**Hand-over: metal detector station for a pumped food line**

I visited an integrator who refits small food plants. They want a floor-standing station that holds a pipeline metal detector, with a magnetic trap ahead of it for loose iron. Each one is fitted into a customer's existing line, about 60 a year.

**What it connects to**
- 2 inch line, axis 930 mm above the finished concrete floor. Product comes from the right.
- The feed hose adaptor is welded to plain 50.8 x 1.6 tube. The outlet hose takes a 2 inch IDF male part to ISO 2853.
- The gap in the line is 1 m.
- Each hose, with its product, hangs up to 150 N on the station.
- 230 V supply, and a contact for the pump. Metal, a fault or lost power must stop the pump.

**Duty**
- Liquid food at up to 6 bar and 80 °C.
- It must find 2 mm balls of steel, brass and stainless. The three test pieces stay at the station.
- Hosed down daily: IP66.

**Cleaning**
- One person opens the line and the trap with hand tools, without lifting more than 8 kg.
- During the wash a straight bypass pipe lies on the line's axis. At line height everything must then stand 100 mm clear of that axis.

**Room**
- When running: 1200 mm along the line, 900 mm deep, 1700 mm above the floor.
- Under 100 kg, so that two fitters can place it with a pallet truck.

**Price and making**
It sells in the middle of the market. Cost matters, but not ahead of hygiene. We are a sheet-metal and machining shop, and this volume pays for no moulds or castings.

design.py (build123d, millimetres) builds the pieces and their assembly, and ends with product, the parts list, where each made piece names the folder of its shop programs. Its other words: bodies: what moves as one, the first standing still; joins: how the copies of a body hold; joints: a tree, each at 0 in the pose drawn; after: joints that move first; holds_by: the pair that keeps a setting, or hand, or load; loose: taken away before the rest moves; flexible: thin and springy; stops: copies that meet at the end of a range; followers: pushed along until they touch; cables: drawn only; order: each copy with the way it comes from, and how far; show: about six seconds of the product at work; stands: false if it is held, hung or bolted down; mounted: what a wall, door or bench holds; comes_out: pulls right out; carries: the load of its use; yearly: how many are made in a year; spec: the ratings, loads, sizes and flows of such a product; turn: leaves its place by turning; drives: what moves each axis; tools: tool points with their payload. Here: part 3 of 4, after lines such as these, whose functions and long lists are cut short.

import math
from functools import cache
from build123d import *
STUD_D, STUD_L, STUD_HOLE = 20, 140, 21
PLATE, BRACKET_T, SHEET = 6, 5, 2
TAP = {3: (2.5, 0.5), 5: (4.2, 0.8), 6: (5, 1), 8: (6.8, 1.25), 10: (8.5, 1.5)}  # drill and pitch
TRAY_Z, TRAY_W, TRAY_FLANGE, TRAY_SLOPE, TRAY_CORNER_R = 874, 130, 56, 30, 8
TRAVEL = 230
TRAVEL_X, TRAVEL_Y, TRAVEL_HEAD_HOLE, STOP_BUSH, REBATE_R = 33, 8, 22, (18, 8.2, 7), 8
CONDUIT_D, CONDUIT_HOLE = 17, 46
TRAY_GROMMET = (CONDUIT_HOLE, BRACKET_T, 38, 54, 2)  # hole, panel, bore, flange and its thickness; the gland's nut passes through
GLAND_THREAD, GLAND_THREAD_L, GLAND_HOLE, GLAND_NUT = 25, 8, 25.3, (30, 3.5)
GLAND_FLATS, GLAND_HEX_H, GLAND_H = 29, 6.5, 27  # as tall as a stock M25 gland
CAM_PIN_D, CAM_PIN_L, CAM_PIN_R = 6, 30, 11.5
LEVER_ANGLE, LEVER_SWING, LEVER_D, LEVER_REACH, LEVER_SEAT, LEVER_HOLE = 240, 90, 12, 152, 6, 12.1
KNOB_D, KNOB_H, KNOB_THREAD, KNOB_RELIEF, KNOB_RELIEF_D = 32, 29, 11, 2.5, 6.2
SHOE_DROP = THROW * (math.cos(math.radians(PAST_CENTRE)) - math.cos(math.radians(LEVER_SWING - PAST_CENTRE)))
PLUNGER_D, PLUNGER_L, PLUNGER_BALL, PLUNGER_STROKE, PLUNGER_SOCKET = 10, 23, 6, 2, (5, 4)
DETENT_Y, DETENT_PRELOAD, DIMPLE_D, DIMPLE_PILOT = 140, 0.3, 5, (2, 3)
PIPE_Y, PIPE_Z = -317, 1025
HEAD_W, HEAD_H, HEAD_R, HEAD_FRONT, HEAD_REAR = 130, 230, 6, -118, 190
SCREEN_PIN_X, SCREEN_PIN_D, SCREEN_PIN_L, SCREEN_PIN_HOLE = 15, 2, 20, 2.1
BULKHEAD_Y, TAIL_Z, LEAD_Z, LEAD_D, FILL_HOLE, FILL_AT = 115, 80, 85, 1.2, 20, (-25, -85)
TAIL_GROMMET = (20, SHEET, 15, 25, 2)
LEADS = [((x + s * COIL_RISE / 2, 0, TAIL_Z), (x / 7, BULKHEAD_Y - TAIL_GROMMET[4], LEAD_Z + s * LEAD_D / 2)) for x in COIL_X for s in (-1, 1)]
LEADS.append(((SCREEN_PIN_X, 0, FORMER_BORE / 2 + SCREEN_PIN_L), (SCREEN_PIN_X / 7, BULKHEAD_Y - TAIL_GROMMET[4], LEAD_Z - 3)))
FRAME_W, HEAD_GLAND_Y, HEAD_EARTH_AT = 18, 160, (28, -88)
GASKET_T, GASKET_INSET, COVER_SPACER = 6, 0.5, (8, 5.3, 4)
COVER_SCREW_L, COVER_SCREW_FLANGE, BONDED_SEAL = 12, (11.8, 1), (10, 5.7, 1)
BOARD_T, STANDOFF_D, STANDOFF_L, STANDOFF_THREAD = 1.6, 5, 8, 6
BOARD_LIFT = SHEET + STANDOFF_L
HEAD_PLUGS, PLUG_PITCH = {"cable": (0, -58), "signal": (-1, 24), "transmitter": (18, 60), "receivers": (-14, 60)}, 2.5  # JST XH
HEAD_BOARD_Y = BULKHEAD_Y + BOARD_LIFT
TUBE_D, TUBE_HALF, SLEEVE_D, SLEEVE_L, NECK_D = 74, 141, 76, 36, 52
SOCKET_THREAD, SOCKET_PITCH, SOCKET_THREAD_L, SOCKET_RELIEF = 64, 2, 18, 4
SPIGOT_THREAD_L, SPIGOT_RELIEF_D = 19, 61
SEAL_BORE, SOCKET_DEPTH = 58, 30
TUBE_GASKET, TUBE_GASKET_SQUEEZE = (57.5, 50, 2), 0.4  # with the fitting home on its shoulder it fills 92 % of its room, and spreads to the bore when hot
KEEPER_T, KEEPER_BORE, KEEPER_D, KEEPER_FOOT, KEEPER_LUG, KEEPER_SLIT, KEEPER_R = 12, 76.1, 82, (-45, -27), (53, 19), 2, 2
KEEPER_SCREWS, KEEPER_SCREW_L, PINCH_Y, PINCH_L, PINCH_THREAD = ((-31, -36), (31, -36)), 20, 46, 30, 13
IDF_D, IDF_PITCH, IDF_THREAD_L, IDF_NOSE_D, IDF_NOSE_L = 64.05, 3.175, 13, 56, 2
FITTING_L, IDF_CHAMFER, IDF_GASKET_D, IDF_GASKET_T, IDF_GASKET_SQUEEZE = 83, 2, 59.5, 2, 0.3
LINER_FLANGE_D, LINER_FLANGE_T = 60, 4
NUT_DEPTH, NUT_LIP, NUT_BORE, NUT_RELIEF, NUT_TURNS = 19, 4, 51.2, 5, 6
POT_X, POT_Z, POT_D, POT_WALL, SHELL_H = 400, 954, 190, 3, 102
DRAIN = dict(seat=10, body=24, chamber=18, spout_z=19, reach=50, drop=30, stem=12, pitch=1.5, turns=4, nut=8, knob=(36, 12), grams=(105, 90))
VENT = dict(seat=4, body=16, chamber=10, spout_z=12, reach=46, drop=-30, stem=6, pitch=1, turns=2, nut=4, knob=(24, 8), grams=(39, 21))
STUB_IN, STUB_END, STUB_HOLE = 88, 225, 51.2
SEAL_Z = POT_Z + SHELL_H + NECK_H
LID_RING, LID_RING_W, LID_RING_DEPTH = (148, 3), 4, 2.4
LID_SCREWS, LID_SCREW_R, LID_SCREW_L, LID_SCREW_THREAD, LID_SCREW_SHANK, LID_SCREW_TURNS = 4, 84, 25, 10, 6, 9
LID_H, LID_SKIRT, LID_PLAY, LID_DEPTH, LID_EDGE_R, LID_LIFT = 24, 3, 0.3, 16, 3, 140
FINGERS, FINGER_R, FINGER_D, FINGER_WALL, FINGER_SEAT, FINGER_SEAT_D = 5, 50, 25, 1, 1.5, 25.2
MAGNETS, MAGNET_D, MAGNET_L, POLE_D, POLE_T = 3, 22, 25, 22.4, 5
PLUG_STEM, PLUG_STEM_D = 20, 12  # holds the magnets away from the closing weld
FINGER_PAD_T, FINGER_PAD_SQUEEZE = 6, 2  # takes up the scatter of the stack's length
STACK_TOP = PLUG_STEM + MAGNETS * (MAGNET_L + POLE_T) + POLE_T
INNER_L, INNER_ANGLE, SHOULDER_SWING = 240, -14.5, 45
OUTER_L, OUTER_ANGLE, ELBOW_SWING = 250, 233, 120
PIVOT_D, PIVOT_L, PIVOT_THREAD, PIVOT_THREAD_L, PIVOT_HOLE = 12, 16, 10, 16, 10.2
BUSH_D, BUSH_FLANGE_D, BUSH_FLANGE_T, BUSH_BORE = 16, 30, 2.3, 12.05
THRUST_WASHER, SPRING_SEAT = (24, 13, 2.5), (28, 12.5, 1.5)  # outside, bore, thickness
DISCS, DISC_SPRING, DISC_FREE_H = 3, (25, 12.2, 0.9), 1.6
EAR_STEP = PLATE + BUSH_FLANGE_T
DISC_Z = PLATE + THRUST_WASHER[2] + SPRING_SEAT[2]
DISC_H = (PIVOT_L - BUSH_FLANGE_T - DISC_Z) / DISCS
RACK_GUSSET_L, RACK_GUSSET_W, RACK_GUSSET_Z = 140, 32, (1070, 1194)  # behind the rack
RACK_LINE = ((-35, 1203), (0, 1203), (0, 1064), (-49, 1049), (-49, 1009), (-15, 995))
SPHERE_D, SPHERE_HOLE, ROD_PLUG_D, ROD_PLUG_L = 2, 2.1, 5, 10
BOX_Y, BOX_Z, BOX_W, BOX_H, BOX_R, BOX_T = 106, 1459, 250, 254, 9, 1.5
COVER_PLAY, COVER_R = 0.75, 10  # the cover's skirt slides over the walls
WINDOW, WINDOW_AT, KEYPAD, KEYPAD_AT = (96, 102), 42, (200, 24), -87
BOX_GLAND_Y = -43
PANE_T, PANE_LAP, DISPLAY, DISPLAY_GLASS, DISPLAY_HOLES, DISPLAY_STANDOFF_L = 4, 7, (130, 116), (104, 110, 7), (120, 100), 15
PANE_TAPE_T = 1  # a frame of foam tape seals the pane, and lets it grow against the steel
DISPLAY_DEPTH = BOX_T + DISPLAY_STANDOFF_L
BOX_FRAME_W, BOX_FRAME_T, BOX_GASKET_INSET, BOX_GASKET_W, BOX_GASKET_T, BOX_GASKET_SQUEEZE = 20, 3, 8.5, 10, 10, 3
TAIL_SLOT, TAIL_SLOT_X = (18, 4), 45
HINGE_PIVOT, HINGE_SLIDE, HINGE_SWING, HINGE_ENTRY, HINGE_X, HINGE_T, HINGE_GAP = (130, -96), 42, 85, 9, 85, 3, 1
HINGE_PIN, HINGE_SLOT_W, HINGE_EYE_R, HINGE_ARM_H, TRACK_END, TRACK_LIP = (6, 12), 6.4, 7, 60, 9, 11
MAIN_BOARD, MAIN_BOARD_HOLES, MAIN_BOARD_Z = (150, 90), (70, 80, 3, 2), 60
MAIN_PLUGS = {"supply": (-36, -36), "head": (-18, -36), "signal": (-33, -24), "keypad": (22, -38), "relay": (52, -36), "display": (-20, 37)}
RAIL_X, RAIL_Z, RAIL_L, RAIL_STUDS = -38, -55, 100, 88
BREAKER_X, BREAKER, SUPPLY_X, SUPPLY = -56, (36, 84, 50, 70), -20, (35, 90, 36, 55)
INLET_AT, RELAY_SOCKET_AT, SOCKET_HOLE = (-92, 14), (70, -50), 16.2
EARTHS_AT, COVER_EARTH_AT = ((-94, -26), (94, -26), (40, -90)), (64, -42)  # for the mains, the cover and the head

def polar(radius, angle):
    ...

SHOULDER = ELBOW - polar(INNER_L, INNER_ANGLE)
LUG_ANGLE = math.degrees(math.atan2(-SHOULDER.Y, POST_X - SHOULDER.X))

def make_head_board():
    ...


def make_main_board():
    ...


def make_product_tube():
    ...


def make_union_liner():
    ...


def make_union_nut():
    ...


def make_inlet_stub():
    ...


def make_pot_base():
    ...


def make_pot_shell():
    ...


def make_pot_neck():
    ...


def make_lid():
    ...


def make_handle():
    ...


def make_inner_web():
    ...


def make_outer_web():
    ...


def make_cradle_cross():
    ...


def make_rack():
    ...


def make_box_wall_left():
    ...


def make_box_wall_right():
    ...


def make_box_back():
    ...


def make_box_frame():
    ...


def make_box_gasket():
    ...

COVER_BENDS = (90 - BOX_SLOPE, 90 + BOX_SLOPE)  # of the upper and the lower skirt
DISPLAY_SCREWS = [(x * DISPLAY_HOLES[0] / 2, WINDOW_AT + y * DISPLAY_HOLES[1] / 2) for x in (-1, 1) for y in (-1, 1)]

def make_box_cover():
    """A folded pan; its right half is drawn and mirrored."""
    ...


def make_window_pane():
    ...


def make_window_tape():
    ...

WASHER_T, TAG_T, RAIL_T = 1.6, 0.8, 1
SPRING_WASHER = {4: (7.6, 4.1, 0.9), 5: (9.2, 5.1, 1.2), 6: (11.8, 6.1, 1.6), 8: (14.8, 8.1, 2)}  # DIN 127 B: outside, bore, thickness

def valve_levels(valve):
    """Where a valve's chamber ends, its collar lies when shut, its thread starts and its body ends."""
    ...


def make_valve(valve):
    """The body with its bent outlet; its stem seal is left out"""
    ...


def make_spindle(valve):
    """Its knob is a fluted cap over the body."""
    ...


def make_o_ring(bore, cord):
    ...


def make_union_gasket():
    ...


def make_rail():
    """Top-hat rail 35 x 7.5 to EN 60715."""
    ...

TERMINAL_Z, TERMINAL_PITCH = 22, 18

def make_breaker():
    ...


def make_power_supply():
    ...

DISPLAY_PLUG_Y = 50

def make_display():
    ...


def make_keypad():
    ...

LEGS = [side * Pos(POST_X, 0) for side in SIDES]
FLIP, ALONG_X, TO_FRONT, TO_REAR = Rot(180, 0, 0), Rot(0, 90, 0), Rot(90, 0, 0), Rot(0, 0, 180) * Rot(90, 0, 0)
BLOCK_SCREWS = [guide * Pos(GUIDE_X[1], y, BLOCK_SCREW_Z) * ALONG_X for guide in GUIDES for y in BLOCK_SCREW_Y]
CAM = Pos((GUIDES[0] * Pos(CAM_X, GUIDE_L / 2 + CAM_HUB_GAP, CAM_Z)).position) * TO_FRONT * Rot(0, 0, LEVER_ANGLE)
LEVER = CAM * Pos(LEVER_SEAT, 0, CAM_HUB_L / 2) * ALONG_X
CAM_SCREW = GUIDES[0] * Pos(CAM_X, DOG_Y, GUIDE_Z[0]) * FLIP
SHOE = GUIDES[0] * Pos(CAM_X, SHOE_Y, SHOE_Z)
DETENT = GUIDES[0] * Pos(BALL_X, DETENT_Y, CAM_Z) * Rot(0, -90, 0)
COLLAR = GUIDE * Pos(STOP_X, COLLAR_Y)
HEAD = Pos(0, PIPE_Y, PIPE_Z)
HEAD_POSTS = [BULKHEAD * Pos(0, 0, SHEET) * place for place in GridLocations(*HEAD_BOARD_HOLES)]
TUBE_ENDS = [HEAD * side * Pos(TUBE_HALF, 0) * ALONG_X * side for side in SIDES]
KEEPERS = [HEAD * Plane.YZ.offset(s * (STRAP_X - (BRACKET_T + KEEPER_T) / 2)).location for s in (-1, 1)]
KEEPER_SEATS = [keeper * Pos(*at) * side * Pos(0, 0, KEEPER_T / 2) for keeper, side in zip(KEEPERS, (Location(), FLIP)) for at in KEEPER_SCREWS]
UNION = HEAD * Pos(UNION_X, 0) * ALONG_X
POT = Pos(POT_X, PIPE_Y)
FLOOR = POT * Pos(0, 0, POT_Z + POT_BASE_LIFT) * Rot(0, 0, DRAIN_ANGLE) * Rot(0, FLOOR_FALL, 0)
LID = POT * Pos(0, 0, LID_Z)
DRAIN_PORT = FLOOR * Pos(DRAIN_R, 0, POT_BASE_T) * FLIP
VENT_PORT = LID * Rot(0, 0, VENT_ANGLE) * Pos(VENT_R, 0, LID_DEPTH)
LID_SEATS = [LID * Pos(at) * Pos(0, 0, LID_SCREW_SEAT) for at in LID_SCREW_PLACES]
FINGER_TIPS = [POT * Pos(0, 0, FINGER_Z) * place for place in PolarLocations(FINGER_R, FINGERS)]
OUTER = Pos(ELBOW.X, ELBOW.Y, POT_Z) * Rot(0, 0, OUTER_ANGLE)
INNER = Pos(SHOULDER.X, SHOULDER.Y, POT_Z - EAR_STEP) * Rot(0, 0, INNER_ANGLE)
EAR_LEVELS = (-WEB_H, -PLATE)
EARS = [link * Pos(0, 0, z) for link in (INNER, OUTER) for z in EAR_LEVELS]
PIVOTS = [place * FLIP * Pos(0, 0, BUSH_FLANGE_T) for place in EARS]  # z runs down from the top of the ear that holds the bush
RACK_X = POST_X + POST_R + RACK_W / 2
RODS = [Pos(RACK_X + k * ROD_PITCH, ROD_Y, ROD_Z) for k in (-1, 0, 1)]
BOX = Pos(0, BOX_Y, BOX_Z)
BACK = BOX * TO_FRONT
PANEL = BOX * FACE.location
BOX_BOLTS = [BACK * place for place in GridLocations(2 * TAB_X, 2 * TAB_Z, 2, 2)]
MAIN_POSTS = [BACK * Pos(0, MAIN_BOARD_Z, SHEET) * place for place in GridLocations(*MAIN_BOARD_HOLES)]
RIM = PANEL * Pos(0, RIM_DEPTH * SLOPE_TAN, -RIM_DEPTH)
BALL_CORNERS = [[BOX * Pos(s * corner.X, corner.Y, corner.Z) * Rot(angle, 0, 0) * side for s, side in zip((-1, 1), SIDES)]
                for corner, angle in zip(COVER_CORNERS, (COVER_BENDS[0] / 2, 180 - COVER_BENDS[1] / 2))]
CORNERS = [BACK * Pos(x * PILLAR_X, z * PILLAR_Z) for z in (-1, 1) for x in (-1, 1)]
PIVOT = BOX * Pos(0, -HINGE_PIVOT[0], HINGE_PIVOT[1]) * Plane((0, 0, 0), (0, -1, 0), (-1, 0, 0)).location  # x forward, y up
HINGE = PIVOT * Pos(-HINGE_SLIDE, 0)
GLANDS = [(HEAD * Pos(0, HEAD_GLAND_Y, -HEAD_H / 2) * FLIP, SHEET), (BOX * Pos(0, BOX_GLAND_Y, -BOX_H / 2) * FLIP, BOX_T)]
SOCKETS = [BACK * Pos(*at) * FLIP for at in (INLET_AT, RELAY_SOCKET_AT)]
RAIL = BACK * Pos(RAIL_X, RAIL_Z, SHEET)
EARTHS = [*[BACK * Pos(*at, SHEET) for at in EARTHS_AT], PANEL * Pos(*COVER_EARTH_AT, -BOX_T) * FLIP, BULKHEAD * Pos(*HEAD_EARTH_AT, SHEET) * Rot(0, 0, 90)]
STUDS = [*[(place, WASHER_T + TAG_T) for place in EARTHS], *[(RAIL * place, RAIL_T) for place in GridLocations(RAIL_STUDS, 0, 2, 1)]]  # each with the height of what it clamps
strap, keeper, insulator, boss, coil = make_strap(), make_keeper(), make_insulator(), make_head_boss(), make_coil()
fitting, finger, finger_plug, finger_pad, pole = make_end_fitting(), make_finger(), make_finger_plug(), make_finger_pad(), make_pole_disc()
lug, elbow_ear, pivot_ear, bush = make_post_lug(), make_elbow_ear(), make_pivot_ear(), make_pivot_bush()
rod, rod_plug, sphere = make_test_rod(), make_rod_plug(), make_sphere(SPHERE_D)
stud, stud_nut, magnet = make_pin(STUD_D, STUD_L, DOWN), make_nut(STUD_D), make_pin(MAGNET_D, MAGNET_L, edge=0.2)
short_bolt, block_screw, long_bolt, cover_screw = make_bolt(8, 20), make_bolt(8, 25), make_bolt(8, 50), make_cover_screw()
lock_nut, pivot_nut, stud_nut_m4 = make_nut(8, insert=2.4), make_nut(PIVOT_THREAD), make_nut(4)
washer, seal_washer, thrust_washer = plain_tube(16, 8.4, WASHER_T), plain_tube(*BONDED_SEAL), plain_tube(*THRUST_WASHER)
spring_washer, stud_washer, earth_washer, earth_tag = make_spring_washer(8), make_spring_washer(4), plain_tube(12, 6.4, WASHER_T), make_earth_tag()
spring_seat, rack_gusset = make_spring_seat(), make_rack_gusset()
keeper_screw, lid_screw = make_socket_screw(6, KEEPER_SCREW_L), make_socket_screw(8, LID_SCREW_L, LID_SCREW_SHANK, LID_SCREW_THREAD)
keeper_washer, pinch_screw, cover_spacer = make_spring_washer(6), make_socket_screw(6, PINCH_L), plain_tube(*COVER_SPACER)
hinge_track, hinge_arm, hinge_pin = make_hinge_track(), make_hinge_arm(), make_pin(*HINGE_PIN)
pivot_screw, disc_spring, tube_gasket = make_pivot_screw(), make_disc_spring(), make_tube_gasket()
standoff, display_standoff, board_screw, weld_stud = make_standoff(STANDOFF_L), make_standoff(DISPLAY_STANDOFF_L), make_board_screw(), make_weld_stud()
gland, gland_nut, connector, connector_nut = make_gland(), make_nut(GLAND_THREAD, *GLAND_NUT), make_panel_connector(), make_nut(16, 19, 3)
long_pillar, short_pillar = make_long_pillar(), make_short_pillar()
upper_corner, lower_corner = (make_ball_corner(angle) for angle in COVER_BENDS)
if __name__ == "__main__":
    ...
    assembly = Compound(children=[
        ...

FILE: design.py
        HEAD * Pos(0, HEAD_BOARD_Y) * TO_REAR * make_head_board(),  # Head board-1
        *[place * standoff for place in HEAD_POSTS + MAIN_POSTS],  # Standoff
        *[place * Pos(0, 0, STANDOFF_L + BOARD_T) * board_screw for place in HEAD_POSTS + MAIN_POSTS],  # Board screw
        *[place * gland for place, _ in GLANDS],  # Gland
        *[place * Pos(0, 0, -wall) * FLIP * gland_nut for place, wall in GLANDS],  # Gland nut
        HEAD * ALONG_X * make_product_tube(),  # Product tube-1
        *[place * Pos(0, 0, SOCKET_DEPTH - TUBE_GASKET[2]) * tube_gasket for place in TUBE_ENDS],  # Tube gasket
        *[place * fitting for place in TUBE_ENDS],  # End fitting
        *[place * keeper for place in KEEPERS],  # Keeper
        *[place * keeper_washer for place in KEEPER_SEATS],  # Keeper washer
        *[place * Pos(0, 0, SPRING_WASHER[6][2]) * keeper_screw for place in KEEPER_SEATS],  # Keeper screw
        *[place * Pos(PINCH_Y, KEEPER_LUG[1]) * Rot(-90, 0, 0) * pinch_screw for place in KEEPERS],  # Pinch screw
        TUBE_ENDS[1] * Pos(0, 0, FITTING_L) * make_union_gasket(),  # Union gasket-1

        *[Pos(SHOULDER.X, SHOULDER.Y, POT_Z - 2 * EAR_STEP + z) * Rot(0, 0, LUG_ANGLE) * lug for z in EAR_LEVELS],  # Post lug
        INNER * TO_FRONT * make_inner_web(),  # Inner web-1
        *[INNER * Pos(INNER_L, 0, z) * Rot(0, 0, 180) * elbow_ear for z in EAR_LEVELS],  # Elbow ear
        OUTER * TO_FRONT * make_outer_web(),  # Outer web-1
        OUTER * Pos(OUTER_L, 0) * Rot(0, 0, 90) * TO_FRONT * make_cradle_cross(),  # Cradle cross-1
        *[place * pivot_ear for place in EARS],  # Pivot ear
        *[place * bush for place in PIVOTS],  # Pivot bush
        *[place * Pos(0, 0, PLATE) * thrust_washer for place in PIVOTS],  # Thrust washer
        *[place * Pos(0, 0, PLATE + THRUST_WASHER[2]) * spring_seat for place in PIVOTS],  # Spring seat
        *[place * Pos(0, 0, DISC_Z + (k + k % 2) * DISC_H) * Rot(180 * k, 0, 0) * disc_spring for k in range(DISCS) for place in PIVOTS],  # Disc spring
        *[place * Pos(0, 0, -BUSH_FLANGE_T) * pivot_screw for place in PIVOTS],  # Pivot screw
        *[place * Pos(0, 0, -EAR_STEP) * FLIP * pivot_nut for place in PIVOTS],  # Pivot nut

        FLOOR * make_pot_base(),  # Pot base-1
        POT * Pos(0, 0, POT_Z) * make_pot_shell(),  # Pot shell-1
        POT * Pos(0, 0, SEAL_Z) * make_pot_neck(),  # Pot neck-1
        POT * Pos(0, 0, SEAL_Z - LID_RING_DEPTH / 2) * make_o_ring(*LID_RING),  # Lid O-ring-1
        DRAIN_PORT * make_valve(DRAIN),  # Drain valve-1
        DRAIN_PORT * make_spindle(DRAIN),  # Drain spindle-1
        VENT_PORT * make_valve(VENT),  # Vent valve-1
        VENT_PORT * make_spindle(VENT),  # Vent spindle-1
        POT * Pos(STUB_IN, 0, PIPE_Z) * ALONG_X * make_inlet_stub(),  # Inlet stub-1
        UNION * make_union_liner(),  # Union liner-1
        UNION * Pos(0, 0, LINER_FLANGE_T) * make_union_nut(),  # Union nut-1
        LID * make_lid(),  # Lid-1
        *[place * lid_screw for place in LID_SEATS],  # Lid screw
        LID * Pos(0, 0, LID_H) * make_handle(),  # Handle-1
        *[place * finger for place in FINGER_TIPS],  # Finger
        *[place * finger_plug for place in FINGER_TIPS],  # Finger plug
        *[place * Pos(0, 0, STACK_TOP - FINGER_PAD_SQUEEZE / 2) * finger_pad for place in FINGER_TIPS],  # Finger pad
        *[place * Pos(0, 0, PLUG_STEM + k * (MAGNET_L + POLE_T)) * pole for k in range(MAGNETS + 1) for place in FINGER_TIPS],  # Pole disc
        *[place * Pos(0, 0, PLUG_STEM + POLE_T + k * (MAGNET_L + POLE_T)) * magnet for k in range(MAGNETS) for place in FINGER_TIPS],  # Magnet

        Pos(RACK_X, 0, RACK_LINE[0][1]) * make_rack(),  # Rack-1
        *[LEGS[1] * Pos(0, 0, z) * rack_gusset for z in RACK_GUSSET_Z],  # Rack gusset
        *[place * rod for place in RODS],  # Test rod
        *[place * rod_plug for place in RODS],  # Rod plug
        RODS[0] * Pos(0, 0, ROD_PLUG_L + SPHERE_D / 2) * sphere,  # Steel sphere-1
        RODS[1] * Pos(0, 0, ROD_PLUG_L + SPHERE_D / 2) * sphere,  # Brass sphere-1

        RODS[2] * Pos(0, 0, ROD_PLUG_L + SPHERE_D / 2) * sphere,  # Stainless sphere-1

        BACK * make_box_back(),  # Box back-1
        BOX * make_box_wall_left(),  # Box wall left-1
        BOX * make_box_wall_right(),  # Box wall right-1
        *[place * Pos(0, 0, SHEET) * short_bolt for place in BOX_BOLTS],  # Bolt
        *[place * Pos(0, 0, -BRACKET_T) * FLIP * lock_nut for place in BOX_BOLTS],  # Lock nut
        BOX * make_box_cover(),  # Box cover-1
        *[place * upper_corner for place in BALL_CORNERS[0]],  # Upper ball corner
        *[place * lower_corner for place in BALL_CORNERS[1]],  # Lower ball corner
        *[PIVOT * Pos(0, 0, s * (HINGE_X - HINGE_T - HINGE_GAP)) * hinge_track for s in (1, -1)],  # Hinge track
        *[HINGE * Pos(0, 0, s * HINGE_X) * hinge_arm for s in (1, -1)],  # Hinge arm
        *[HINGE * side * Pos(0, 0, HINGE_X + HINGE_T / 2 - HINGE_PIN[1]) * hinge_pin for side in (Location(), FLIP)],  # Hinge pin
        RIM * make_box_frame(),  # Box frame-1
        RIM * Pos(0, 0, BOX_FRAME_T - BOX_GASKET_SQUEEZE) * make_box_gasket(),  # Box gasket-1
        PANEL * Pos(0, WINDOW_AT, -BOX_T - PANE_TAPE_T) * make_window_tape(),  # Window tape-1
        PANEL * Pos(0, WINDOW_AT, -BOX_T - PANE_TAPE_T - PANE_T) * make_window_pane(),  # Window pane-1
        *[PANEL * Pos(x, y, -BOX_T) * FLIP * display_standoff for x, y in DISPLAY_SCREWS],  # Display standoff
        PANEL * Pos(0, WINDOW_AT, -DISPLAY_DEPTH) * make_display(),  # Display-1
        *[PANEL * Pos(x, y, -DISPLAY_DEPTH - BOARD_T) * FLIP * board_screw for x, y in DISPLAY_SCREWS],  # Board screw
        PANEL * Pos(0, KEYPAD_AT) * make_keypad(),  # Keypad-1
        *[place * Pos(0, 0, SHEET) * long_pillar for place in CORNERS[:2]],  # Long pillar
        *[place * Pos(0, 0, SHEET) * short_pillar for place in CORNERS[2:]],  # Short pillar
        *[place * FLIP * seal_washer for place in CORNERS],  # Sealing washer
        *[place * FLIP * Pos(0, 0, BONDED_SEAL[2]) * cover_screw for place in CORNERS],  # Cover screw
        BACK * Pos(0, MAIN_BOARD_Z, BOARD_LIFT) * make_main_board(),  # Main board-1
        *[place * weld_stud for place, _ in STUDS],  # Weld stud
        RAIL * make_rail(),  # Rail-1
        *[place * earth_washer for place in EARTHS],  # Earth washer
        *[place * Pos(0, 0, WASHER_T) * earth_tag for place in EARTHS],  # Earth tag
        *[place * Pos(0, 0, under) * stud_washer for place, under in STUDS],  # Stud washer
        *[place * Pos(0, 0, under + SPRING_WASHER[4][2]) * stud_nut_m4 for place, under in STUDS],  # Stud nut
        BACK * Pos(BREAKER_X, RAIL_Z, SHEET) * make_breaker(),  # Circuit breaker-1
        BACK * Pos(SUPPLY_X, RAIL_Z, SHEET) * make_power_supply(),  # Power supply-1
        SOCKETS[0] * connector,  # Mains inlet-1
        SOCKETS[1] * connector,  # Relay socket-1
        *[place * Pos(0, 0, -SHEET) * FLIP * connector_nut for place in SOCKETS],  # Connector nut
    ])


# ---- Product

def made(material, finish, *names, **more):
    return {name: {"folder": name.lower().replace(" ", "_"), "material": material, "finish": finish, **more} for name in names}


def thread(male, d, pitch, start, end):
    """Along z, or between two points."""
    start, end = ([0, 0, z] if isinstance(z, (int, float)) else list(z) for z in (start, end))
    return {"male": male, "d": d, "pitch": pitch, "from": start, "to": end}


def a2(name, **more):
    return {"bought": name, "material": "stainless steel 304", "finish": "stainless steel", **more}


def copies(name, first, last=None):
    first, last = (first, last) if last else (1, first)
    return [f"{name}-{k}" for k in range(first, last + 1)]


def pairs(first, second, how):
    first, second = ([c] if isinstance(c, str) else c for c in (first, second))
    count = max(len(first), len(second))
    return [[first[k * len(first) // count], second[k * len(second) // count], how] for k in range(count)]


def way(place, x=0, y=0, z=1):
    return [round(v, 6) for v in (place * Pos(x, y, z)).position - place.position]


def spot(place, x=0, y=0, z=0):
    return [round(v, 3) for v in (place * Pos(x, y, z)).position]


def put(what, side=None, travel=60, **more):
    return {"put": [what] if isinstance(what, str) else what, **({"from": list(side), "travel": travel} if side else {}), **more}


def group(name, *steps):
    return {"group": name, "steps": list(steps)}


def wire(d, finish, body, place, *points):
    return {"d": d, "finish": finish, "through": [[body, spot(place, *point), way(place, *heading)] for point, heading in points]}


def cover_lead(d, finish, in_box, on_cover):
    return {"d": d, "finish": finish, "through": wire(d, finish, "frame", BACK, *in_box)["through"] + wire(d, finish, "cover", BACK, *on_cover)["through"]}


ABOVE, BELOW, LEFT, RIGHT, FRONT, REAR = (0, 0, 1), (0, 0, -1), (-1, 0, 0), (1, 0, 0), (0, -1, 0), (0, 1, 0)
STEEL, WETTED, BRUSHED, POLISHED = "stainless steel 304", "stainless steel 316", "brushed stainless steel", "polished stainless steel"
NORTH, SOUTH, OUT, IN = (0, 1, 0), (0, -1, 0), (0, 0, 1), (0, 0, -1)  # on the back of the box and on the boards
BOARD_TOP = BOARD_LIFT + BOARD_T
PLUG_H = 6


def terminal(x, size, pole, end):
    """A screw terminal of the breaker or the supply, on the back of the box."""
    return x + pole * TERMINAL_PITCH / 2, RAIL_Z + end * (size[1] / 2 - 5.5), SHEET + TERMINAL_Z


def plug(name, shift=0):
    x, y = MAIN_PLUGS[name]
    return x + shift, MAIN_BOARD_Z + y, BOARD_TOP + PLUG_H


def contact(at, k):
    """The solder cups of a panel connector."""
    offset = polar(4, -120 * k)
    return at[0] + offset.X, at[1] + offset.Y, 9


def on_back(place, *point):
    return tuple((BACK.inverse() * place * Pos(*point)).position)


def into_tag(k, frame=BACK):
    """The end of a wire in the barrel of an earth tag."""
    tag = frame.inverse() * EARTHS[k - 1]
    return spot(tag, 0, 12, WASHER_T + 2), way(tag, 0, -1, 0)


def coil_lead(tip, grommet, socket, pin, finish):
    """Straight through the resin, then over the board's edge into its plug."""
    x, z = HEAD_PLUGS[socket]
    x, heading, top = -x - pin * PLUG_PITCH, (Vector(grommet) - tip).normalized(), BULKHEAD_Y + BOARD_TOP + PLUG_H
    return wire(LEAD_D, finish, "carriage", HEAD, (tip, heading), (grommet, heading), ((grommet[0], top - PLUG_H, grommet[2]), REAR), (((x + grommet[0]) / 2, top + 12, (z + LEAD_Z) / 2), BELOW), ((x, top, z), FRONT))


def on_studs(first, last, side, travel):
    """The steps that make earth tags fast."""
    return [put(copies(name, first, last), side, travel) for name in ("Earth washer", "Earth tag", "Stud washer", "Stud nut")]


def pivot_stack(k):
    """A pivot screw and what lies on it, from its head up."""
    return [f"Pivot screw-{k}", *[f"Disc spring-{k + n * len(PIVOTS)}" for n in reversed(range(DISCS))], f"Spring seat-{k}", f"Thrust washer-{k}"]


LEAD_PINS = [("receivers", 1), ("receivers", 0), ("transmitter", 0.5), ("transmitter", -0.5), ("receivers", -2), ("receivers", -1), ("receivers", 2)]  # from the middle of each plug
COVER_WELDS = ("Upper ball corner", "Lower ball corner", "Long pillar", "Short pillar")
FACE_NORMAL = tuple(way(BACK.inverse() * PANEL))
NUT_OFF = 360 * NUT_TURNS
RELEASED = {"union nut": NUT_OFF}
LID_SCREW_JOINTS = [f"lid screw {k}" for k in range(1, LID_SCREWS + 1)]
LID_SHUT, LID_FREE, LID_RAISED = (dict.fromkeys(LID_SCREW_JOINTS, 360 * turns) for turns in (0, LID_SCREW_TURNS, LID_SCREW_TURNS + LID_LIFT / TAP[8][1]))
BOX_SCREW_JOINTS = [f"box screw {k}" for k in range(1, len(CORNERS) + 1)]
BOX_SCREW_OFF = 360 * COVER_SCREW_L / TAP[5][1]
VALVES = {"Drain": (DRAIN, DRAIN_PORT, "outer link"), "Vent": (VENT, VENT_PORT, "lid")}
VALVES_SHUT, VALVES_OPEN = ({name.lower(): 360 * valve["turns"] * k for name, (valve, *_) in VALVES.items()} for k in (0, 1))
PLUNGER = f"ball plunger M{PLUNGER_D} x {PLUNGER_L}, socket, stainless, 20 to 40 N"
FINGER_STACK = [("Finger pad", 0), ("Pole disc", MAGNETS), *[(name, k) for k in reversed(range(MAGNETS)) for name in ("Magnet", "Pole disc")]]  # like poles face each other

product = {
    "name": "Pipeline metal detector station",
    "yearly": 60,
    "pieces": {
        **made(STEEL, BRUSHED, "Foot", "Post", "Post cap", "Gusset", "Rung", "Cheek A", "Cheek B", "Box bracket left", "Box bracket right", "Guide channel",
               "Cam shaft", "Lever", "Tray", "Strap", "Head case left", "Head case right", "Head boss", "Head front", "Bulkhead", "Head frame", "Head cover", "Name plate",
               "Post lug", "Inner web", "Elbow ear", "Outer web", "Cradle cross", "Pivot ear", "Spring seat", "Rack", "Rack gusset", "Box back", "Box wall left", "Box wall right", "Box cover",
               "Box frame", "Long pillar", "Short pillar", "Keeper", "Stop bush", "Hinge track", "Hinge arm"),
        **made(WETTED, POLISHED, "Pot base", "Pot shell", "Pot neck", "Inlet stub", "Union liner", "Lid", "Handle", "Finger", "Finger plug"),
        **made(WETTED, POLISHED, "End fitting", threads=[thread(False, SOCKET_THREAD, SOCKET_PITCH, 0, SOCKET_THREAD_L)]),
        **made(STEEL, POLISHED, "Union nut"),
        **made("acetal (POM)", "white plastic", "Product tube", threads=[thread(True, SOCKET_THREAD, SOCKET_PITCH, s * (TUBE_HALF + SOCKET_RELIEF), s * (TUBE_HALF + SPIGOT_THREAD_L)) for s in (-1, 1)]),
        **made("acetal (POM)", "white plastic", "Guide block", "Stop collar", "Insulator", "Test rod", "Rod plug"),
        **made("phosphor bronze", "bronze", "Lock shoe", "Pivot bush"),
        **made("rubber NBR", "black rubber", "Lock pad"),
        **made("silicone", "grey rubber", "Tube gasket"),
        **made("foam", "grey rubber", "Head gasket", "Box gasket", "Finger pad"),  # closed-cell silicone sponge
        **made("PVC", "white plastic", "Aperture liner"),
        **made("phenolic laminate", "brown plastic", "Coil former", "Insulating washer"),
        **made("copper", "copper", "Transmitter coil", "Receiver coil", folder="coil", flexible=True),
        **made("mild steel S235", "steel", "Pole disc"),
        **made("acrylic", "clear", "Window pane"),
        **made("FR4", "green", "Head board", "Main board"),
        **made("foam", "grey rubber", "Window tape"),  # closed-cell acrylic foam, adhesive on both sides
        "Anchor stud": a2(f"ROD M{STUD_D}x{STUD_L}"),
        "Anchor nut": a2(f"ISO4032 M{STUD_D}"),
        "Bolt": a2("ISO4017 M8x20"),
        "Block screw": a2("ISO4017 M8x25"),
        "Collar bolt": a2("ISO4017 M8x30"),
        "Travel screw": a2(f"ISO4762 M8x{STOP_BUSH[2] + BRACKET_T}"),
        "Head bolt": a2("ISO4017 M8x50"),
        "Strap bolt": a2("ISO4017 M8x25"),
        "Cam screw": a2("ISO4017 M5x12"),
        "Cover screw": a2(f"hexagon flange bolt DIN 6921 M5 x {COVER_SCREW_L}, plain flange, stainless", grams=4, threads=[thread(True, 5, 0.8, 0, -COVER_SCREW_L)]),
        "Cover spacer": a2("round spacer M5 x {2}, bore {1}, outside {0}, stainless".format(*COVER_SPACER), grams=0.9),
        "Keeper screw": a2(f"ISO4762 M6x{KEEPER_SCREW_L}"),
        "Pinch screw": a2(f"ISO4762 M6x{PINCH_L}"),
        "Hinge pin": a2("ISO2338 {}x{}".format(*HINGE_PIN)),
        "Lid screw": a2(f"captive socket head screw M8 x {LID_SCREW_L}, thin shank, DIN 7964, stainless, waxed", grams=12, threads=[thread(True, 8, 1.25, LID_SCREW_THREAD - LID_SCREW_L, -LID_SCREW_L)]),
        **{f"{name} {part}": {"bought": f"hygienic sampling valve DN{valve['seat']}, weld-in, flush seat, captive spindle, bent outlet, 316L with EPDM seals, 10 bar", "material": WETTED, "finish": POLISHED,
                              "grams": valve["grams"][male], "threads": [thread(male, valve["stem"], valve["pitch"], valve_levels(valve)[2] - male * valve["pitch"] * valve["turns"], valve_levels(valve)[3])]}
           for name, (valve, *_) in VALVES.items() for part, male in (("valve", False), ("spindle", True))},
        "Plunger": a2(PLUNGER, grams=10.8, threads=[thread(True, PLUNGER_D, 1.5, -PLUNGER_L, 0)]),
        "Plunger ball": {"bought": PLUNGER, "material": "stainless steel 420", "finish": "stainless steel", "grams": 0.9},
        "Board screw": a2("ISO7045 M3x6"),
        "Lock nut": a2("ISO7040 M8"),
        "Pivot nut": a2(f"ISO4032 M{PIVOT_THREAD}"),  # with threadlocker, as are knob, plunger and pinch screws
        "Stud nut": a2("ISO4032 M4"),
        "Washer": a2("ISO7089 M8"),
        "Large washer": a2("large washer ISO7093 M8, 24 x 2, stainless", grams=6.3),
        "Sealing washer": a2("bonded seal M5, {1} x {0} x {2}, stainless with an EPDM lip".format(*BONDED_SEAL), grams=0.3),
        "Earth washer": a2("ISO7089 M6"),  # clears the stud's flange
        **{name: {"bought": "spring lock washer M{}, DIN 127 B, {} x {} x {}, stainless".format(d, *[SPRING_WASHER[d][k] for k in (1, 0, 2)]), "material": "stainless spring steel 301", "finish": "stainless steel", "grams": grams}
           for name, d, grams in (("Spring washer", 8, 1.6), ("Keeper washer", 6, 0.8), ("Cam washer", 5, 0.4), ("Stud washer", 4, 0.2))},
        "Cam pin": {"bought": f"slotted spring pin ISO 8752 {CAM_PIN_D} x {CAM_PIN_L}, stainless", "material": "stainless spring steel 301", "finish": "stainless steel", "grams": 3.9},
        **{name: {"bought": f"rubber grommet for a {hole} mm hole, {hole} x {bore}, {panel} mm panel", "material": "rubber EPDM", "finish": "black rubber", "grams": grams, "flexible": True}
           for name, (hole, panel, bore, *_), grams in (("Tray grommet", TRAY_GROMMET, 9), ("Tail grommet", TAIL_GROMMET, 1.8))},
        "Pivot screw": a2(f"shoulder screw {PIVOT_D} x {PIVOT_L}, M{PIVOT_THREAD}, ISO 7379, stainless", grams=37, threads=[thread(True, PIVOT_THREAD, 1.5, 0, -PIVOT_THREAD_L)]),
        "Disc spring": {"bought": "disc spring DIN 2093 B, {} x {} x {}, free height {}, 862 N, stainless".format(*DISC_SPRING, DISC_FREE_H), "material": "stainless spring steel 301", "finish": "stainless steel", "grams": 2.6},
        "Thrust washer": {"bought": "ptfe washer M12, 13 x 24 x 2.5", "material": "PTFE", "finish": "white plastic", "grams": 1.7},
        "Knob": {"bought": "ball knob with brass insert DIN 319 E32, M8, black", "material": "bakelite", "finish": "black plastic", "grams": 29, "threads": [thread(False, 8, 1.25, 0, KNOB_THREAD + 1)]},
        "Lid O-ring": {"bought": f"ORING {LID_RING[0]}x{LID_RING[1]}", "material": "rubber EPDM"},
        "Union gasket": {"bought": "IDF union gasket 2 inch, ISO 2853, EPDM", "material": "rubber EPDM", "finish": "black rubber", "grams": 3},
        "Magnet": {"bought": f"MAGNET {MAGNET_D}x{MAGNET_L}"},
        "Steel sphere": {"bought": f"BALL {SPHERE_D}"},  # the ferrous test piece, welded dry into its rod
        "Brass sphere": {"bought": "certified test sphere 2 mm, brass", "material": "brass C260", "finish": "brass", "grams": 0.04},
        "Stainless sphere": {"bought": "certified test sphere 2 mm, stainless", "material": WETTED, "finish": "stainless steel", "grams": 0.03},
        "Potting": {"bought": "two-part epoxy potting resin, filled with glass microspheres", "material": "epoxy resin", "finish": "black plastic", "grams": 4000},
        "Screen": {"bought": "two-part epoxy resin, filled with graphite, for screening coats of 100 ohm a square", "material": "epoxy resin", "finish": "black paint", "grams": 7},
        "Screen pin": {"bought": f"solder pin {SCREEN_PIN_D} x {SCREEN_PIN_L}, tinned brass", "material": "brass C260", "finish": "tin", "grams": 0.5},
        **{name: a2(f"weld stud with inside thread M3, {STANDOFF_D} x {length}, ISO 13918 IT, stainless", grams=length / 8, threads=[thread(False, 3, 0.5, length, length - STANDOFF_THREAD)])
           for name, length in (("Standoff", STANDOFF_L), ("Display standoff", DISPLAY_STANDOFF_L))},
        **{name: a2(f"weld-in ball corner R{COVER_R} x {BOX_T}, stainless, trimmed to {angle} degrees", grams=grams, finish=BRUSHED)
           for name, angle, grams in zip(("Upper ball corner", "Lower ball corner"), COVER_BENDS, (1.3, 1.9))},
        "Weld stud": a2("weld stud M4 x 10, ISO 13918 PT, stainless", grams=1, threads=[thread(True, 4, 0.7, 0.8, 10)]),
        "Gland": a2("cable gland M25 x 1.5, cable 10 to 17 mm, with sealing ring, IP68, stainless", grams=68, threads=[thread(True, GLAND_THREAD, 1.5, 0, -GLAND_THREAD_L)]),
        "Gland nut": a2("gland locknut M25 x 1.5, stainless", grams=7, threads=[thread(False, GLAND_THREAD, 1.5, 0, GLAND_NUT[1])]),
        "Mains inlet": {"bought": "circular connector M12 S, 2 + PE, mains inlet plug, panel, 250 V, 6 A, IP67", "material": "brass", "finish": "nickel-plated", "grams": 22, "threads": [thread(True, 16, 1.5, 0, -12)]},
        "Relay socket": {"bought": "circular connector M12 A, 3 pins, panel socket, 30 V, 2 A, IP67", "material": "brass", "finish": "nickel-plated", "grams": 22, "threads": [thread(True, 16, 1.5, 0, -12)]},
        "Connector nut": a2("panel nut M16 x 1.5, stainless", grams=3, threads=[thread(False, 16, 1.5, 0, 3)]),
        "Rail": {"bought": "top-hat rail 35 x 7.5, EN 60715, 100 long", "material": "galvanised steel DX51D", "finish": "zinc steel", "grams": 33},
        "Earth tag": {"bought": "crimp ring terminal M4, 1.5 mm2", "material": "copper", "finish": "tin", "grams": 0.8},
        "Circuit breaker": {"bought": "miniature circuit breaker and mains switch, 2 poles, C2, 230 V, clips on a rail", "material": "PA6-GF30 V0", "finish": "light grey plastic", "grams": 220},
        "Power supply": {"bought": "power supply 230 V to 12 V, 2 A, 24 W, class II, clips on a rail", "material": "PC V0", "finish": "dark grey plastic", "grams": 120},
        "Display": {"bought": "graphic LCD module 320 x 320, serial, 5 V, 0.15 A", "material": "glass", "finish": "blue, lit", "grams": 160},
        "Keypad": {"bought": "membrane keypad, 1 x 5 keys, 200 x 24, self-adhesive, flat tail of 6 ways at 1 mm, 5 V", "material": "PET", "finish": "dark grey plastic", "grams": 7},
    },
    "bodies": {
        "frame": ["Post-1"],
        "carriage": ["Tray-1", "Tray grommet-1", "Tail grommet-1", "Stop collar-1", "Collar bolt-1", "Stop bush-1", "Travel screw-1", *copies("Lock nut", 5), *copies("Strap", 2), *copies("Strap bolt", 4), *copies("Washer", 5),
                     *copies("Insulator", 4), *copies("Insulating washer", 4), *copies("Large washer", 4), *copies("Spring washer", 7, 10), *copies("Sealing washer", 10), *copies("Cover spacer", 10),
                     *[f"{name}-5" for name in ("Weld stud", "Earth washer", "Earth tag", "Stud washer", "Stud nut")],
                     *copies("Head bolt", 4), "Head case left-1", "Head case right-1", *copies("Head boss", 4), "Head front-1", "Bulkhead-1", "Head frame-1", "Head gasket-1", "Head cover-1",
                     *copies("Cover screw", 10), "Name plate-1", "Aperture liner-1", "Screen-1", "Screen pin-1", "Coil former-1", "Transmitter coil-1", *copies("Receiver coil", 2), "Potting-1", "Head board-1",
                     *copies("Standoff", 4), *copies("Board screw", 4), "Gland-1", "Gland nut-1", "Product tube-1", *copies("Tube gasket", 2), *copies("End fitting", 2), "Union gasket-1",
                     *copies("Keeper", 2), *copies("Keeper washer", 4), *copies("Keeper screw", 4), *copies("Pinch screw", 2)],
        "lever": ["Cam shaft-1", "Cam pin-1", "Lever-1", "Knob-1"],
        "shoe": ["Lock shoe-1", "Lock pad-1"],
        "detent": ["Plunger ball-1"],
        "inner link": ["Inner web-1", *copies("Elbow ear", 2), *copies("Pivot ear", 2), *copies("Pivot bush", 3, 4), *pivot_stack(1), *pivot_stack(2), *copies("Pivot nut", 2)],
        "outer link": ["Outer web-1", "Cradle cross-1", *copies("Pivot ear", 3, 4), *pivot_stack(3), *pivot_stack(4), *copies("Pivot nut", 3, 4),
                       "Pot base-1", "Pot shell-1", "Pot neck-1", "Drain valve-1", "Lid O-ring-1", "Inlet stub-1", "Union liner-1"],
        "nut": ["Union nut-1"],
        "lid": ["Lid-1", "Handle-1", "Vent valve-1", *copies("Finger", FINGERS), *copies("Finger plug", FINGERS), *copies("Finger pad", FINGERS),
                *copies("Pole disc", FINGERS * (MAGNETS + 1)), *copies("Magnet", FINGERS * MAGNETS)],
        **{name: [screw] for name, screw in zip(LID_SCREW_JOINTS, copies("Lid screw", LID_SCREWS))},
        **{name.lower(): [f"{name} spindle-1"] for name in VALVES},
        "cover": ["Box cover-1", *[copy for name in (*COVER_WELDS, "Hinge arm", "Hinge pin") for copy in copies(name, 2)], "Box gasket-1", "Window tape-1", "Window pane-1", "Keypad-1", "Display-1",
                  *copies("Display standoff", 4), *copies("Board screw", 11, 14), *[f"{name}-4" for name in ("Weld stud", "Earth washer", "Earth tag", "Stud washer", "Stud nut")]],
        **{name: [screw] for name, screw in zip(BOX_SCREW_JOINTS, copies("Cover screw", 11, 14))},
        "steel rod": ["Test rod-1", "Rod plug-1", "Steel sphere-1"],
        "brass rod": ["Test rod-2", "Rod plug-2", "Brass sphere-1"],
        "stainless rod": ["Test rod-3", "Rod plug-3", "Stainless sphere-1"],
    },
    "joins": [
        # TIG welds; studs and standoffs by capacitor discharge, finger plugs by pulsed laser in a chill, rod plugs by spinning
        *pairs(copies("Post", 2), copies("Foot", 2), "weld"), *pairs(copies("Post cap", 2), copies("Post", 2), "weld"),
        *pairs(copies("Gusset", 4), copies("Post", 2), "weld"), *pairs(copies("Gusset", 4), copies("Foot", 2), "weld"),
        *pairs("Rung-1", copies("Post", 2), "weld"), *pairs("Rung-2", copies("Post", 2), "weld"),
        *[join for name in ("Cheek A", "Cheek B") for other in ("Post", "Guide channel") for join in pairs(copies(name, 2), copies(other, 2), "weld")],
        *pairs(["Box bracket left-1", "Box bracket right-1"], copies("Post", 2), "weld"), *pairs([*copies("Post lug", 2), "Rack-1", *copies("Rack gusset", 2)], "Post-2", "weld"),
        *pairs(copies("Rack gusset", 2), "Rack-1", "weld"), *pairs(copies("Rod plug", 3), copies("Test rod", 3), "weld"),
        ["Lever-1", "Cam shaft-1", "weld"], ["Head case left-1", "Head case right-1", "weld"],
        *[[plate, case, "weld"] for plate in ("Head front-1", "Bulkhead-1", "Head frame-1") for case in ("Head case left-1", "Head case right-1")],
        *pairs(copies("Head boss", 4), ["Head case left-1", "Head case right-1"], "weld"),
        *pairs([*copies("Elbow ear", 2), *copies("Pivot ear", 2)], "Inner web-1", "weld"), *pairs([*copies("Pivot ear", 3, 4), "Cradle cross-1"], "Outer web-1", "weld"),
        # No wetted seam is left open. Base, stubs, valves and fingers are seal-welded all round on the wetted side, while the shell is open, and ground to R3 or flush;
        # all but the fingers are also welded outside. The neck comes last: a purged butt weld, right through, ground on both sides
        *pairs(["Pot base-1", "Pot neck-1", "Inlet stub-1", "Union liner-1"], "Pot shell-1", "weld"), ["Drain valve-1", "Pot base-1", "weld"], ["Vent valve-1", "Lid-1", "weld"],
        *pairs("Pot shell-1", ["Outer web-1", "Cradle cross-1"], "weld"),  # tacked on the hanging arm, with a jig holding the liner on the pipe's axis: this takes up sag and scatter
        *pairs(["Handle-1", *copies("Finger", FINGERS)], "Lid-1", "weld"), *pairs(copies("Finger plug", FINGERS), copies("Finger", FINGERS), "weld"),
        *pairs(["Box wall left-1", "Box wall right-1", *copies("Weld stud", 3), *copies("Weld stud", 6, 7)], "Box back-1", "weld"), ["Box wall left-1", "Box wall right-1", "weld"],
        *pairs("Box frame-1", ["Box wall left-1", "Box wall right-1"], "weld"),
        *pairs(["Weld stud-4", *copies("Display standoff", 4), *[copy for name in COVER_WELDS for copy in copies(name, 2)]], "Box cover-1", "weld"),
        *pairs(copies("Hinge track", 2), ["Box wall left-1", "Box wall right-1"], "weld"), *pairs(copies("Hinge arm", 2), "Box cover-1", "weld"), *pairs(copies("Hinge pin", 2), copies("Hinge arm", 2), "weld"),
        *pairs([*copies("Standoff", 4), "Weld stud-5"], "Bulkhead-1", "weld"), *pairs(copies("Standoff", 5, 10), "Box back-1", "weld"),
        ["Cam pin-1", "Cam shaft-1", "press"], *pairs(copies("Pivot bush", 4), copies("Post lug", 2) + copies("Elbow ear", 2), "press"),
        ["Lock pad-1", "Lock shoe-1", "glue"], ["Name plate-1", "Head case right-1", "glue"], *pairs(["Keypad-1", "Box gasket-1"], "Box cover-1", "glue"),  # the gasket with silicone
        *pairs("Window tape-1", ["Box cover-1", "Window pane-1"], "glue"),
        *pairs(["Screen-1", "Screen pin-1", "Transmitter coil-1", *copies("Receiver coil", 2)], "Coil former-1", "glue"), ["Screen-1", "Screen pin-1", "glue"],
        *pairs("Potting-1", ["Coil former-1", "Aperture liner-1", "Head case left-1", "Head case right-1"], "glue"),
        *pairs(["Circuit breaker-1", "Power supply-1"], "Rail-1", "snap"), *pairs(copies("Keeper", 2), copies("End fitting", 2), "clamp"),
    ],
    "joints": [
        {"name": "lock lever", "type": "hinge", "on": "frame", "moves": "lever", "at": spot(CAM), "axis": way(CAM), "range": [0, LEVER_SWING], "holds_by": ["Plunger ball-1", "Cam shaft-1"]},
        {"name": "detent", "type": "slide", "on": "frame", "moves": "detent", "at": spot(DETENT), "axis": way(DETENT, z=-1), "range": [-DETENT_PRELOAD, PLUNGER_STROKE - DETENT_PRELOAD]},
        {"name": "lock shoe", "type": "slide", "on": "frame", "moves": "shoe", "at": spot(SHOE), "axis": way(SHOE), "range": [-round(SHOE_DROP + 0.1, 1), 0.1]},
        {"name": "head slide", "type": "slide", "on": "frame", "moves": "carriage", "at": [0, 0, TRAY_Z], "axis": [0, 1, 0], "range": [0, TRAVEL],
         "after": {**RELEASED, "shoulder": 15, "lock lever": LEVER_SWING}, "holds_by": ["Lock pad-1", "Tray-1"]},
        # With the head slid back, both hinges go HORN_OVERRUN below 0, to their horns
        {"name": "shoulder", "type": "hinge", "on": "frame", "moves": "inner link", "at": spot(PIVOTS[1]), "axis": [0, 0, 1], "range": [0, SHOULDER_SWING],
         "after": RELEASED, "holds_by": ["Pivot bush-2", "Pivot ear-2"]},
        {"name": "elbow", "type": "hinge", "on": "inner link", "moves": "outer link", "at": spot(PIVOTS[3]), "axis": [0, 0, 1], "range": [0, ELBOW_SWING],
         "after": RELEASED, "holds_by": ["Pivot bush-4", "Pivot ear-4"]},
        # The nut is captive on the liner; the thread that it runs on is the end fitting's, on the carriage
        {"name": "union nut", "type": "screw", "on": "outer link", "moves": "nut", "at": spot(UNION), "axis": [1, 0, 0], "pitch": IDF_PITCH, "range": [0, NUT_OFF], "comes_out": True},
        {"name": "lid", "type": "slide", "on": "outer link", "moves": "lid", "at": spot(LID), "axis": [0, 0, 1], "range": [0, LID_LIFT], "after": LID_RAISED, "comes_out": True, "holds_by": "hand"},
        # Each screw leaves the neck after LID_SCREW_TURNS; over the rest of its range it only rides up in the lid
        *[{"name": name, "type": "screw", "on": "outer link", "moves": name, "at": spot(seat), "axis": [0, 0, 1], "pitch": TAP[8][1], "range": [0, turn], "comes_out": True}
          for (name, turn), seat in zip(LID_RAISED.items(), LID_SEATS)],
        *[{"name": name.lower(), "type": "screw", "on": body, "moves": name.lower(), "at": spot(port), "axis": way(port), "pitch": valve["pitch"], "range": [0, VALVES_OPEN[name.lower()]]}
          for name, (valve, port, body) in VALVES.items()],
        {"name": "box cover", "type": "turn-slide", "on": "frame", "moves": "cover", "at": spot(HINGE), "axis": [0, -1, 0], "about": [1, 0, 0], "range": {"slide": [0, HINGE_SLIDE], "turn": [0, HINGE_SWING]},
         "after": {**dict.fromkeys(BOX_SCREW_JOINTS, BOX_SCREW_OFF), "box cover.slide": HINGE_SLIDE}, "holds_by": "hand"},
        *[{"name": name, "type": "screw", "on": "cover", "moves": name, "at": spot(place), "axis": [0, 1, 0], "pitch": TAP[5][1], "range": [0, BOX_SCREW_OFF], "comes_out": True}
          for name, place in zip(BOX_SCREW_JOINTS, CORNERS)],
        *[{"name": name, "type": "slide", "on": "frame", "moves": name, "at": spot(place), "axis": [0, 0, 1], "range": [0, 220], "loose": True}
          for name, place in zip(("steel rod", "brass rod", "stainless rod"), RODS)],
    ],
    "stops": [
        {"joint": "head slide", "at": 0, "between": ["Stop bush-1", "Guide block-2"]},
        {"joint": "head slide", "at": TRAVEL, "between": ["Stop collar-1", "Guide block-2"]},
        *[{"joint": "lock lever", "at": at, "between": ["Cam pin-1", "Guide block-1"]} for at in (0, LEVER_SWING)],
        *[{"joint": joint, "at": 0, "between": ["Union liner-1", "Union gasket-1"]} for joint in ("shoulder", "elbow")],
        {"joint": "shoulder", "at": SHOULDER_SWING, "between": ["Inner web-1", "Post lug-2"]},
        {"joint": "elbow", "at": ELBOW_SWING, "between": ["Outer web-1", "Elbow ear-2"]},
        {"joint": "lid", "at": 0, "between": ["Lid-1", "Pot neck-1"]},
        {"joint": "box cover.slide", "at": 0, "between": ["Long pillar-1", "Box back-1"]},
        {"joint": "box cover.slide", "at": HINGE_SLIDE, "between": ["Hinge pin-1", "Hinge track-1"]},
        {"joint": "box cover.turn", "at": HINGE_SWING, "between": ["Hinge arm-1", "Box frame-1"]},
    ],
    "followers": [{"joint": "lock shoe", "between": ["Lock shoe-1", "Cam shaft-1"], "toward": -1}, {"joint": "detent", "between": ["Plunger ball-1", "Cam shaft-1"], "toward": -1}],
    "drives": [],  # every axis is moved by hand
    "tools": [{"on": "Pot base-1", "at": spot(POT, z=PIPE_Z), "payload_kg": 3}, {"on": "Product tube-1", "at": spot(HEAD), "payload_kg": 1}],  # the product in trap and tube
    # Supply rails and what hangs on them; no axis has a motor
    #   230 V, 0.2 A: mains inlet, two-pole breaker, power supply
    #   Earth: inlet to its own stud on the box's back; from two more studs to the cover and, through the conduit, to the insulated head. 0 V meets it once, at a screw of the head board
    #   12 V, 2 A from the supply, 0.5 A used: main board, its two relays, and through the conduit the head board
    #   5 V, 0.25 A from the main board's switching regulator: controller, display (flat cable), keypad (its tail, in a ZIF socket)
    #   5 V, 15 mA from the main board's linear regulator: detectors, filters, 16-bit converter and the two balance voltages
    #   9 V, 50 mA from the head board's linear regulator: the coil driver, and 5 V, 20 mA for oscillator and balance. The preamplifier takes 12 V through a filter
    #   Conduit: the signal in a coaxial lead with its own plugs, two phase references each in its own screen, 12 V, return, two balance voltages, the transmitter's level, and earth
    #   Transmitter coil, 0.5 A at 307 kHz: a twisted pair to its plug on the head board. Receiver coils and screen: two pairs and one lead to a second plug
    #   Pump enable: the contacts of both relays in series, to the relay socket; they open when the power or the transmitter fails
    "cables": [
        {"d": CONDUIT_D, "finish": "dark grey rubber", "through": [
            ["frame", spot(GLANDS[1][0], z=-8), BELOW], ["frame", spot(GLANDS[1][0], z=GLAND_H), BELOW], ["frame", [-17, 143, 1156], [-0.13, 0.52, -0.85]],
            ["frame", [-46, 272, 944], [-0.06, 0.38, -0.92]], ["frame", [-42, 290, 777], [0.08, -0.2, -0.98]], ["frame", [-15, 100, 630], [0.13, -0.99, -0.1]],
            ["carriage", [0, -146, 778], [0, -0.2, 0.98]], ["carriage", spot(GLANDS[0][0], z=55), ABOVE], ["carriage", spot(GLANDS[0][0], z=-8), ABOVE]]},
        wire(6, "grey plastic", "carriage", HEAD * TO_REAR, ((0, 8 - HEAD_H / 2, HEAD_GLAND_Y), NORTH), ((*HEAD_PLUGS["cable"], BULKHEAD_Y + BOARD_TOP + PLUG_H), IN)),
        wire(2.8, "black plastic", "carriage", HEAD * TO_REAR, ((5, 8 - HEAD_H / 2, HEAD_GLAND_Y + 3), NORTH), ((6, -40, HEAD_GLAND_Y + 3), NORTH), ((*HEAD_PLUGS["signal"], BULKHEAD_Y + BOARD_TOP + PLUG_H), IN)),
        *[coil_lead(*lead, *pin, colour) for lead, pin, colour in zip(LEADS, LEAD_PINS, ["white plastic"] * 2 + ["red plastic"] * 2 + ["white plastic"] * 2 + ["green plastic"])],
        wire(6, "grey plastic", "frame", BACK, ((0, 8 - BOX_H / 2, -BOX_GLAND_Y), NORTH), ((5, -95, -BOX_GLAND_Y), NORTH), ((5, -5, -BOX_GLAND_Y), NORTH), (plug("head"), IN)),
        wire(2.8, "black plastic", "frame", BACK, ((2, 8 - BOX_H / 2, 5 - BOX_GLAND_Y), NORTH), ((5, -95, 50), NORTH), ((5, 0, 50), NORTH), (plug("signal"), IN)),
        *[wire(2.4, colour, "frame", BACK, (contact(INLET_AT, k), OUT), ((x, 12, 34), RIGHT), (terminal(BREAKER_X, BREAKER, pole, 1), SOUTH))
          for k, pole, x, colour in ((0, -1, -76, "brown plastic"), (2, 1, -68, "blue plastic"))],
        wire(2.4, "green-yellow plastic", "frame", BACK, (contact(INLET_AT, 1), OUT), ((EARTHS_AT[0][0], 3, 22), SOUTH), into_tag(1)),

        # The cover's three leads hang in loops past its hinge, and stay slack when it lies open
        cover_lead(2.4, "green-yellow plastic", [(into_tag(2)[0], NORTH), ((84, 20, 30), OUT), ((72, -25, 55), SOUTH), ((66, -92, 75), OUT)], [((64, -88, 118), OUT), into_tag(4)]),
        cover_lead(1, "grey plastic", [(plug("display"), OUT), ((-5, 75, 42), SOUTH), ((14, -10, 62), SOUTH), ((16, -90, 85), OUT)],
                   [((14, -45, 108), NORTH), ((0, 30, 76), NORTH), ((-16, 68, 54), NORTH), (on_back(PANEL, MAIN_PLUGS["display"][0], WINDOW_AT + DISPLAY_PLUG_Y, -DISPLAY_DEPTH - BOARD_T - 6), FACE_NORMAL)]),
        cover_lead(0.3, "clear", [((*plug("keypad")[:2], BOARD_TOP + 1.2), SOUTH), ((23, 8, BOARD_TOP + 1.2), SOUTH), ((28, -30, 55), SOUTH), ((32, -105, 70), OUT), ((38, -45, 90), NORTH)],
                   [((42, -40, 115), SOUTH), (on_back(PANEL, TAIL_SLOT_X, KEYPAD_AT, 0), OUT)]),
        wire(2.4, "green-yellow plastic", "frame", BACK, ((6, 8 - BOX_H / 2, -BOX_GLAND_Y), NORTH), ((25, -55, 28), RIGHT), into_tag(3)),
        wire(2.4, "green-yellow plastic", "carriage", HEAD * TO_REAR, ((-6, 8 - HEAD_H / 2, HEAD_GLAND_Y), NORTH), ((-14, -86, 138), IN), into_tag(5, HEAD * TO_REAR)),
        *[wire(2.4, colour, "frame", BACK, (terminal(BREAKER_X, BREAKER, pole, -1), SOUTH), (((BREAKER_X + SUPPLY_X) / 2, low, SHEET + TERMINAL_Z), RIGHT), (terminal(SUPPLY_X, SUPPLY, -pole, -1), NORTH))
          for pole, low, colour in ((-1, -120, "brown plastic"), (1, -110, "blue plastic"))],
        *[wire(2, colour, "frame", BACK, (terminal(SUPPLY_X, SUPPLY, pole, 1), NORTH), ((MAIN_PLUGS["supply"][0] + pole * 4, 12, 32), NORTH), (plug("supply", pole * 1.25), IN))
          for pole, colour in ((-1, "red plastic"), (1, "black plastic"))],
        *[wire(2, "orange plastic", "frame", BACK, (plug("relay", shift), OUT), ((60 + 3 * shift, -10, 36), SOUTH), (contact(RELAY_SOCKET_AT, k), IN)) for shift, k in ((-1.25, 2), (1.25, 0))],
    ],
    "order": [
        *[group(name, put(f"Foot-{k}"), put(f"Post-{k}", ABOVE), put(copies("Gusset", 2 * k - 1, 2 * k), ABOVE, 200), put(f"Post cap-{k}", ABOVE)) for k, name in ((1, "left leg"), (2, "right leg"))],
        put("@left leg"), put(copies("Rung", 2), RIGHT), put("@right leg", RIGHT),
        put(["Cheek A-2", "Cheek B-1"], FRONT), put(["Cheek A-1", "Cheek B-2", "Box bracket left-1", "Box bracket right-1"], REAR),
        put(copies("Guide channel", 2), FRONT, 340), put(copies("Post lug", 2), polar(-1, LUG_ANGLE)), put("Rack-1", RIGHT), put(copies("Rack gusset", 2), polar(1, 45)),
        put(copies("Anchor stud", 4), BELOW, 150), put(copies("Anchor nut", 4), BELOW, 120), put(copies("Anchor nut", 5, 8), ABOVE, 25),

        group("shoe", put("Lock shoe-1"), put("Lock pad-1", way(SHOE), 10)),
        group("lever", put("Cam shaft-1"), put("Lever-1", way(LEVER), 20), put("Cam pin-1", FRONT, 40), put("Knob-1", way(LEVER), 20)),
        group("lock block", put("Guide block-1"), put("@shoe", way(SHOE, z=-1), 35), put("@lever", FRONT, 100), put(["Plunger-1", "Plunger ball-1"], way(DETENT, z=-1), 35)),
        put("@lock block", FRONT, 340), put("Guide block-2", FRONT, 340),
        *[put(copies(name, first, first + 2), path=[way(BLOCK_SCREWS[first], z=28), [0, 0, -150]]) for name in ("Spring washer", "Block screw") for first in (1, 4)],
        put("Cam washer-1", way(CAM_SCREW), 15), put("Cam screw-1", way(CAM_SCREW), 15),

        group("bulkhead", put("Bulkhead-1"), put([*copies("Standoff", 4), "Weld stud-5"], REAR, 15)),
        group("coil set", put("Coil former-1"), put("Screen pin-1", ABOVE, 20), put("Screen-1", in_place="poured"), put(["Transmitter coil-1", *copies("Receiver coil", 2)], in_place="wound")),
        group("head", put("Head case right-1"), put("Head case left-1", LEFT), put(copies("Head boss", 4), BELOW, 20), put("@bulkhead", REAR, 90), put("Head frame-1", REAR, 20),
              put("Tail grommet-1", REAR, 80), put("@coil set", FRONT, 200), put("Head front-1", FRONT, 20), put("Aperture liner-1", RIGHT, 140), put("Potting-1", in_place="poured"),
              *on_studs(5, 5, REAR, 80), put("Head board-1", REAR, 80), put(copies("Board screw", 4), REAR, 80), put("Gland-1", BELOW, 20), put("Gland nut-1", path=[[0, 0, 30], [0, 70, 0]]),
              put("Head gasket-1", REAR, 10), put(copies("Cover spacer", 10), REAR, 10), put("Head cover-1", REAR, 10), put(copies("Sealing washer", 10), REAR, 10), put(copies("Cover screw", 10), REAR, 20), put("Name plate-1", RIGHT, 10)),
        *[group(f"fitting {k}", put(f"End fitting-{k}"), put(f"Tube gasket-{k}", side, 35)) for k, side in ((1, RIGHT), (2, LEFT))],
        group("tube", put("Product tube-1"), put("@fitting 1", LEFT, 40), put("@fitting 2", RIGHT, 40), put("Union gasket-1", RIGHT, 10)),
        group("carriage", put("Tray-1"), put("Tray grommet-1", ABOVE, 10), put(copies("Strap", 2), ABOVE), put(copies("Washer", 2, 5), ABOVE, 10), put(copies("Strap bolt", 4), ABOVE, 30), put(copies("Lock nut", 2, 5), BELOW, 20),
              put("Stop collar-1", way(COLLAR), 20), put("Washer-1", way(COLLAR), 10), put("Collar bolt-1", way(COLLAR), 40), put("Lock nut-1", way(COLLAR, z=-1), 20),
              put(copies("Keeper", 2), ABOVE), *[put(copies(name, first, first + 1), side, 25) for name in ("Keeper washer", "Keeper screw") for first, side in ((1, RIGHT), (3, LEFT))],
              put(copies("Insulator", 4), ABOVE, 20), put("@head", ABOVE, 120), put(copies("Insulating washer", 4), BELOW, 10), put(copies("Large washer", 4), BELOW, 10),
              put(copies("Spring washer", 7, 10), BELOW, 10), put(copies("Head bolt", 4), BELOW, 55), put("@tube", LEFT, 460), put(copies("Pinch screw", 2), ABOVE, 35)),

        group("inner link", put("Inner web-1"), put(["Pivot ear-1", "Elbow ear-1"], BELOW, 20), put(["Pivot ear-2", "Elbow ear-2"], ABOVE, 20), put(copies("Pivot bush", 3, 4), ABOVE, 15)),
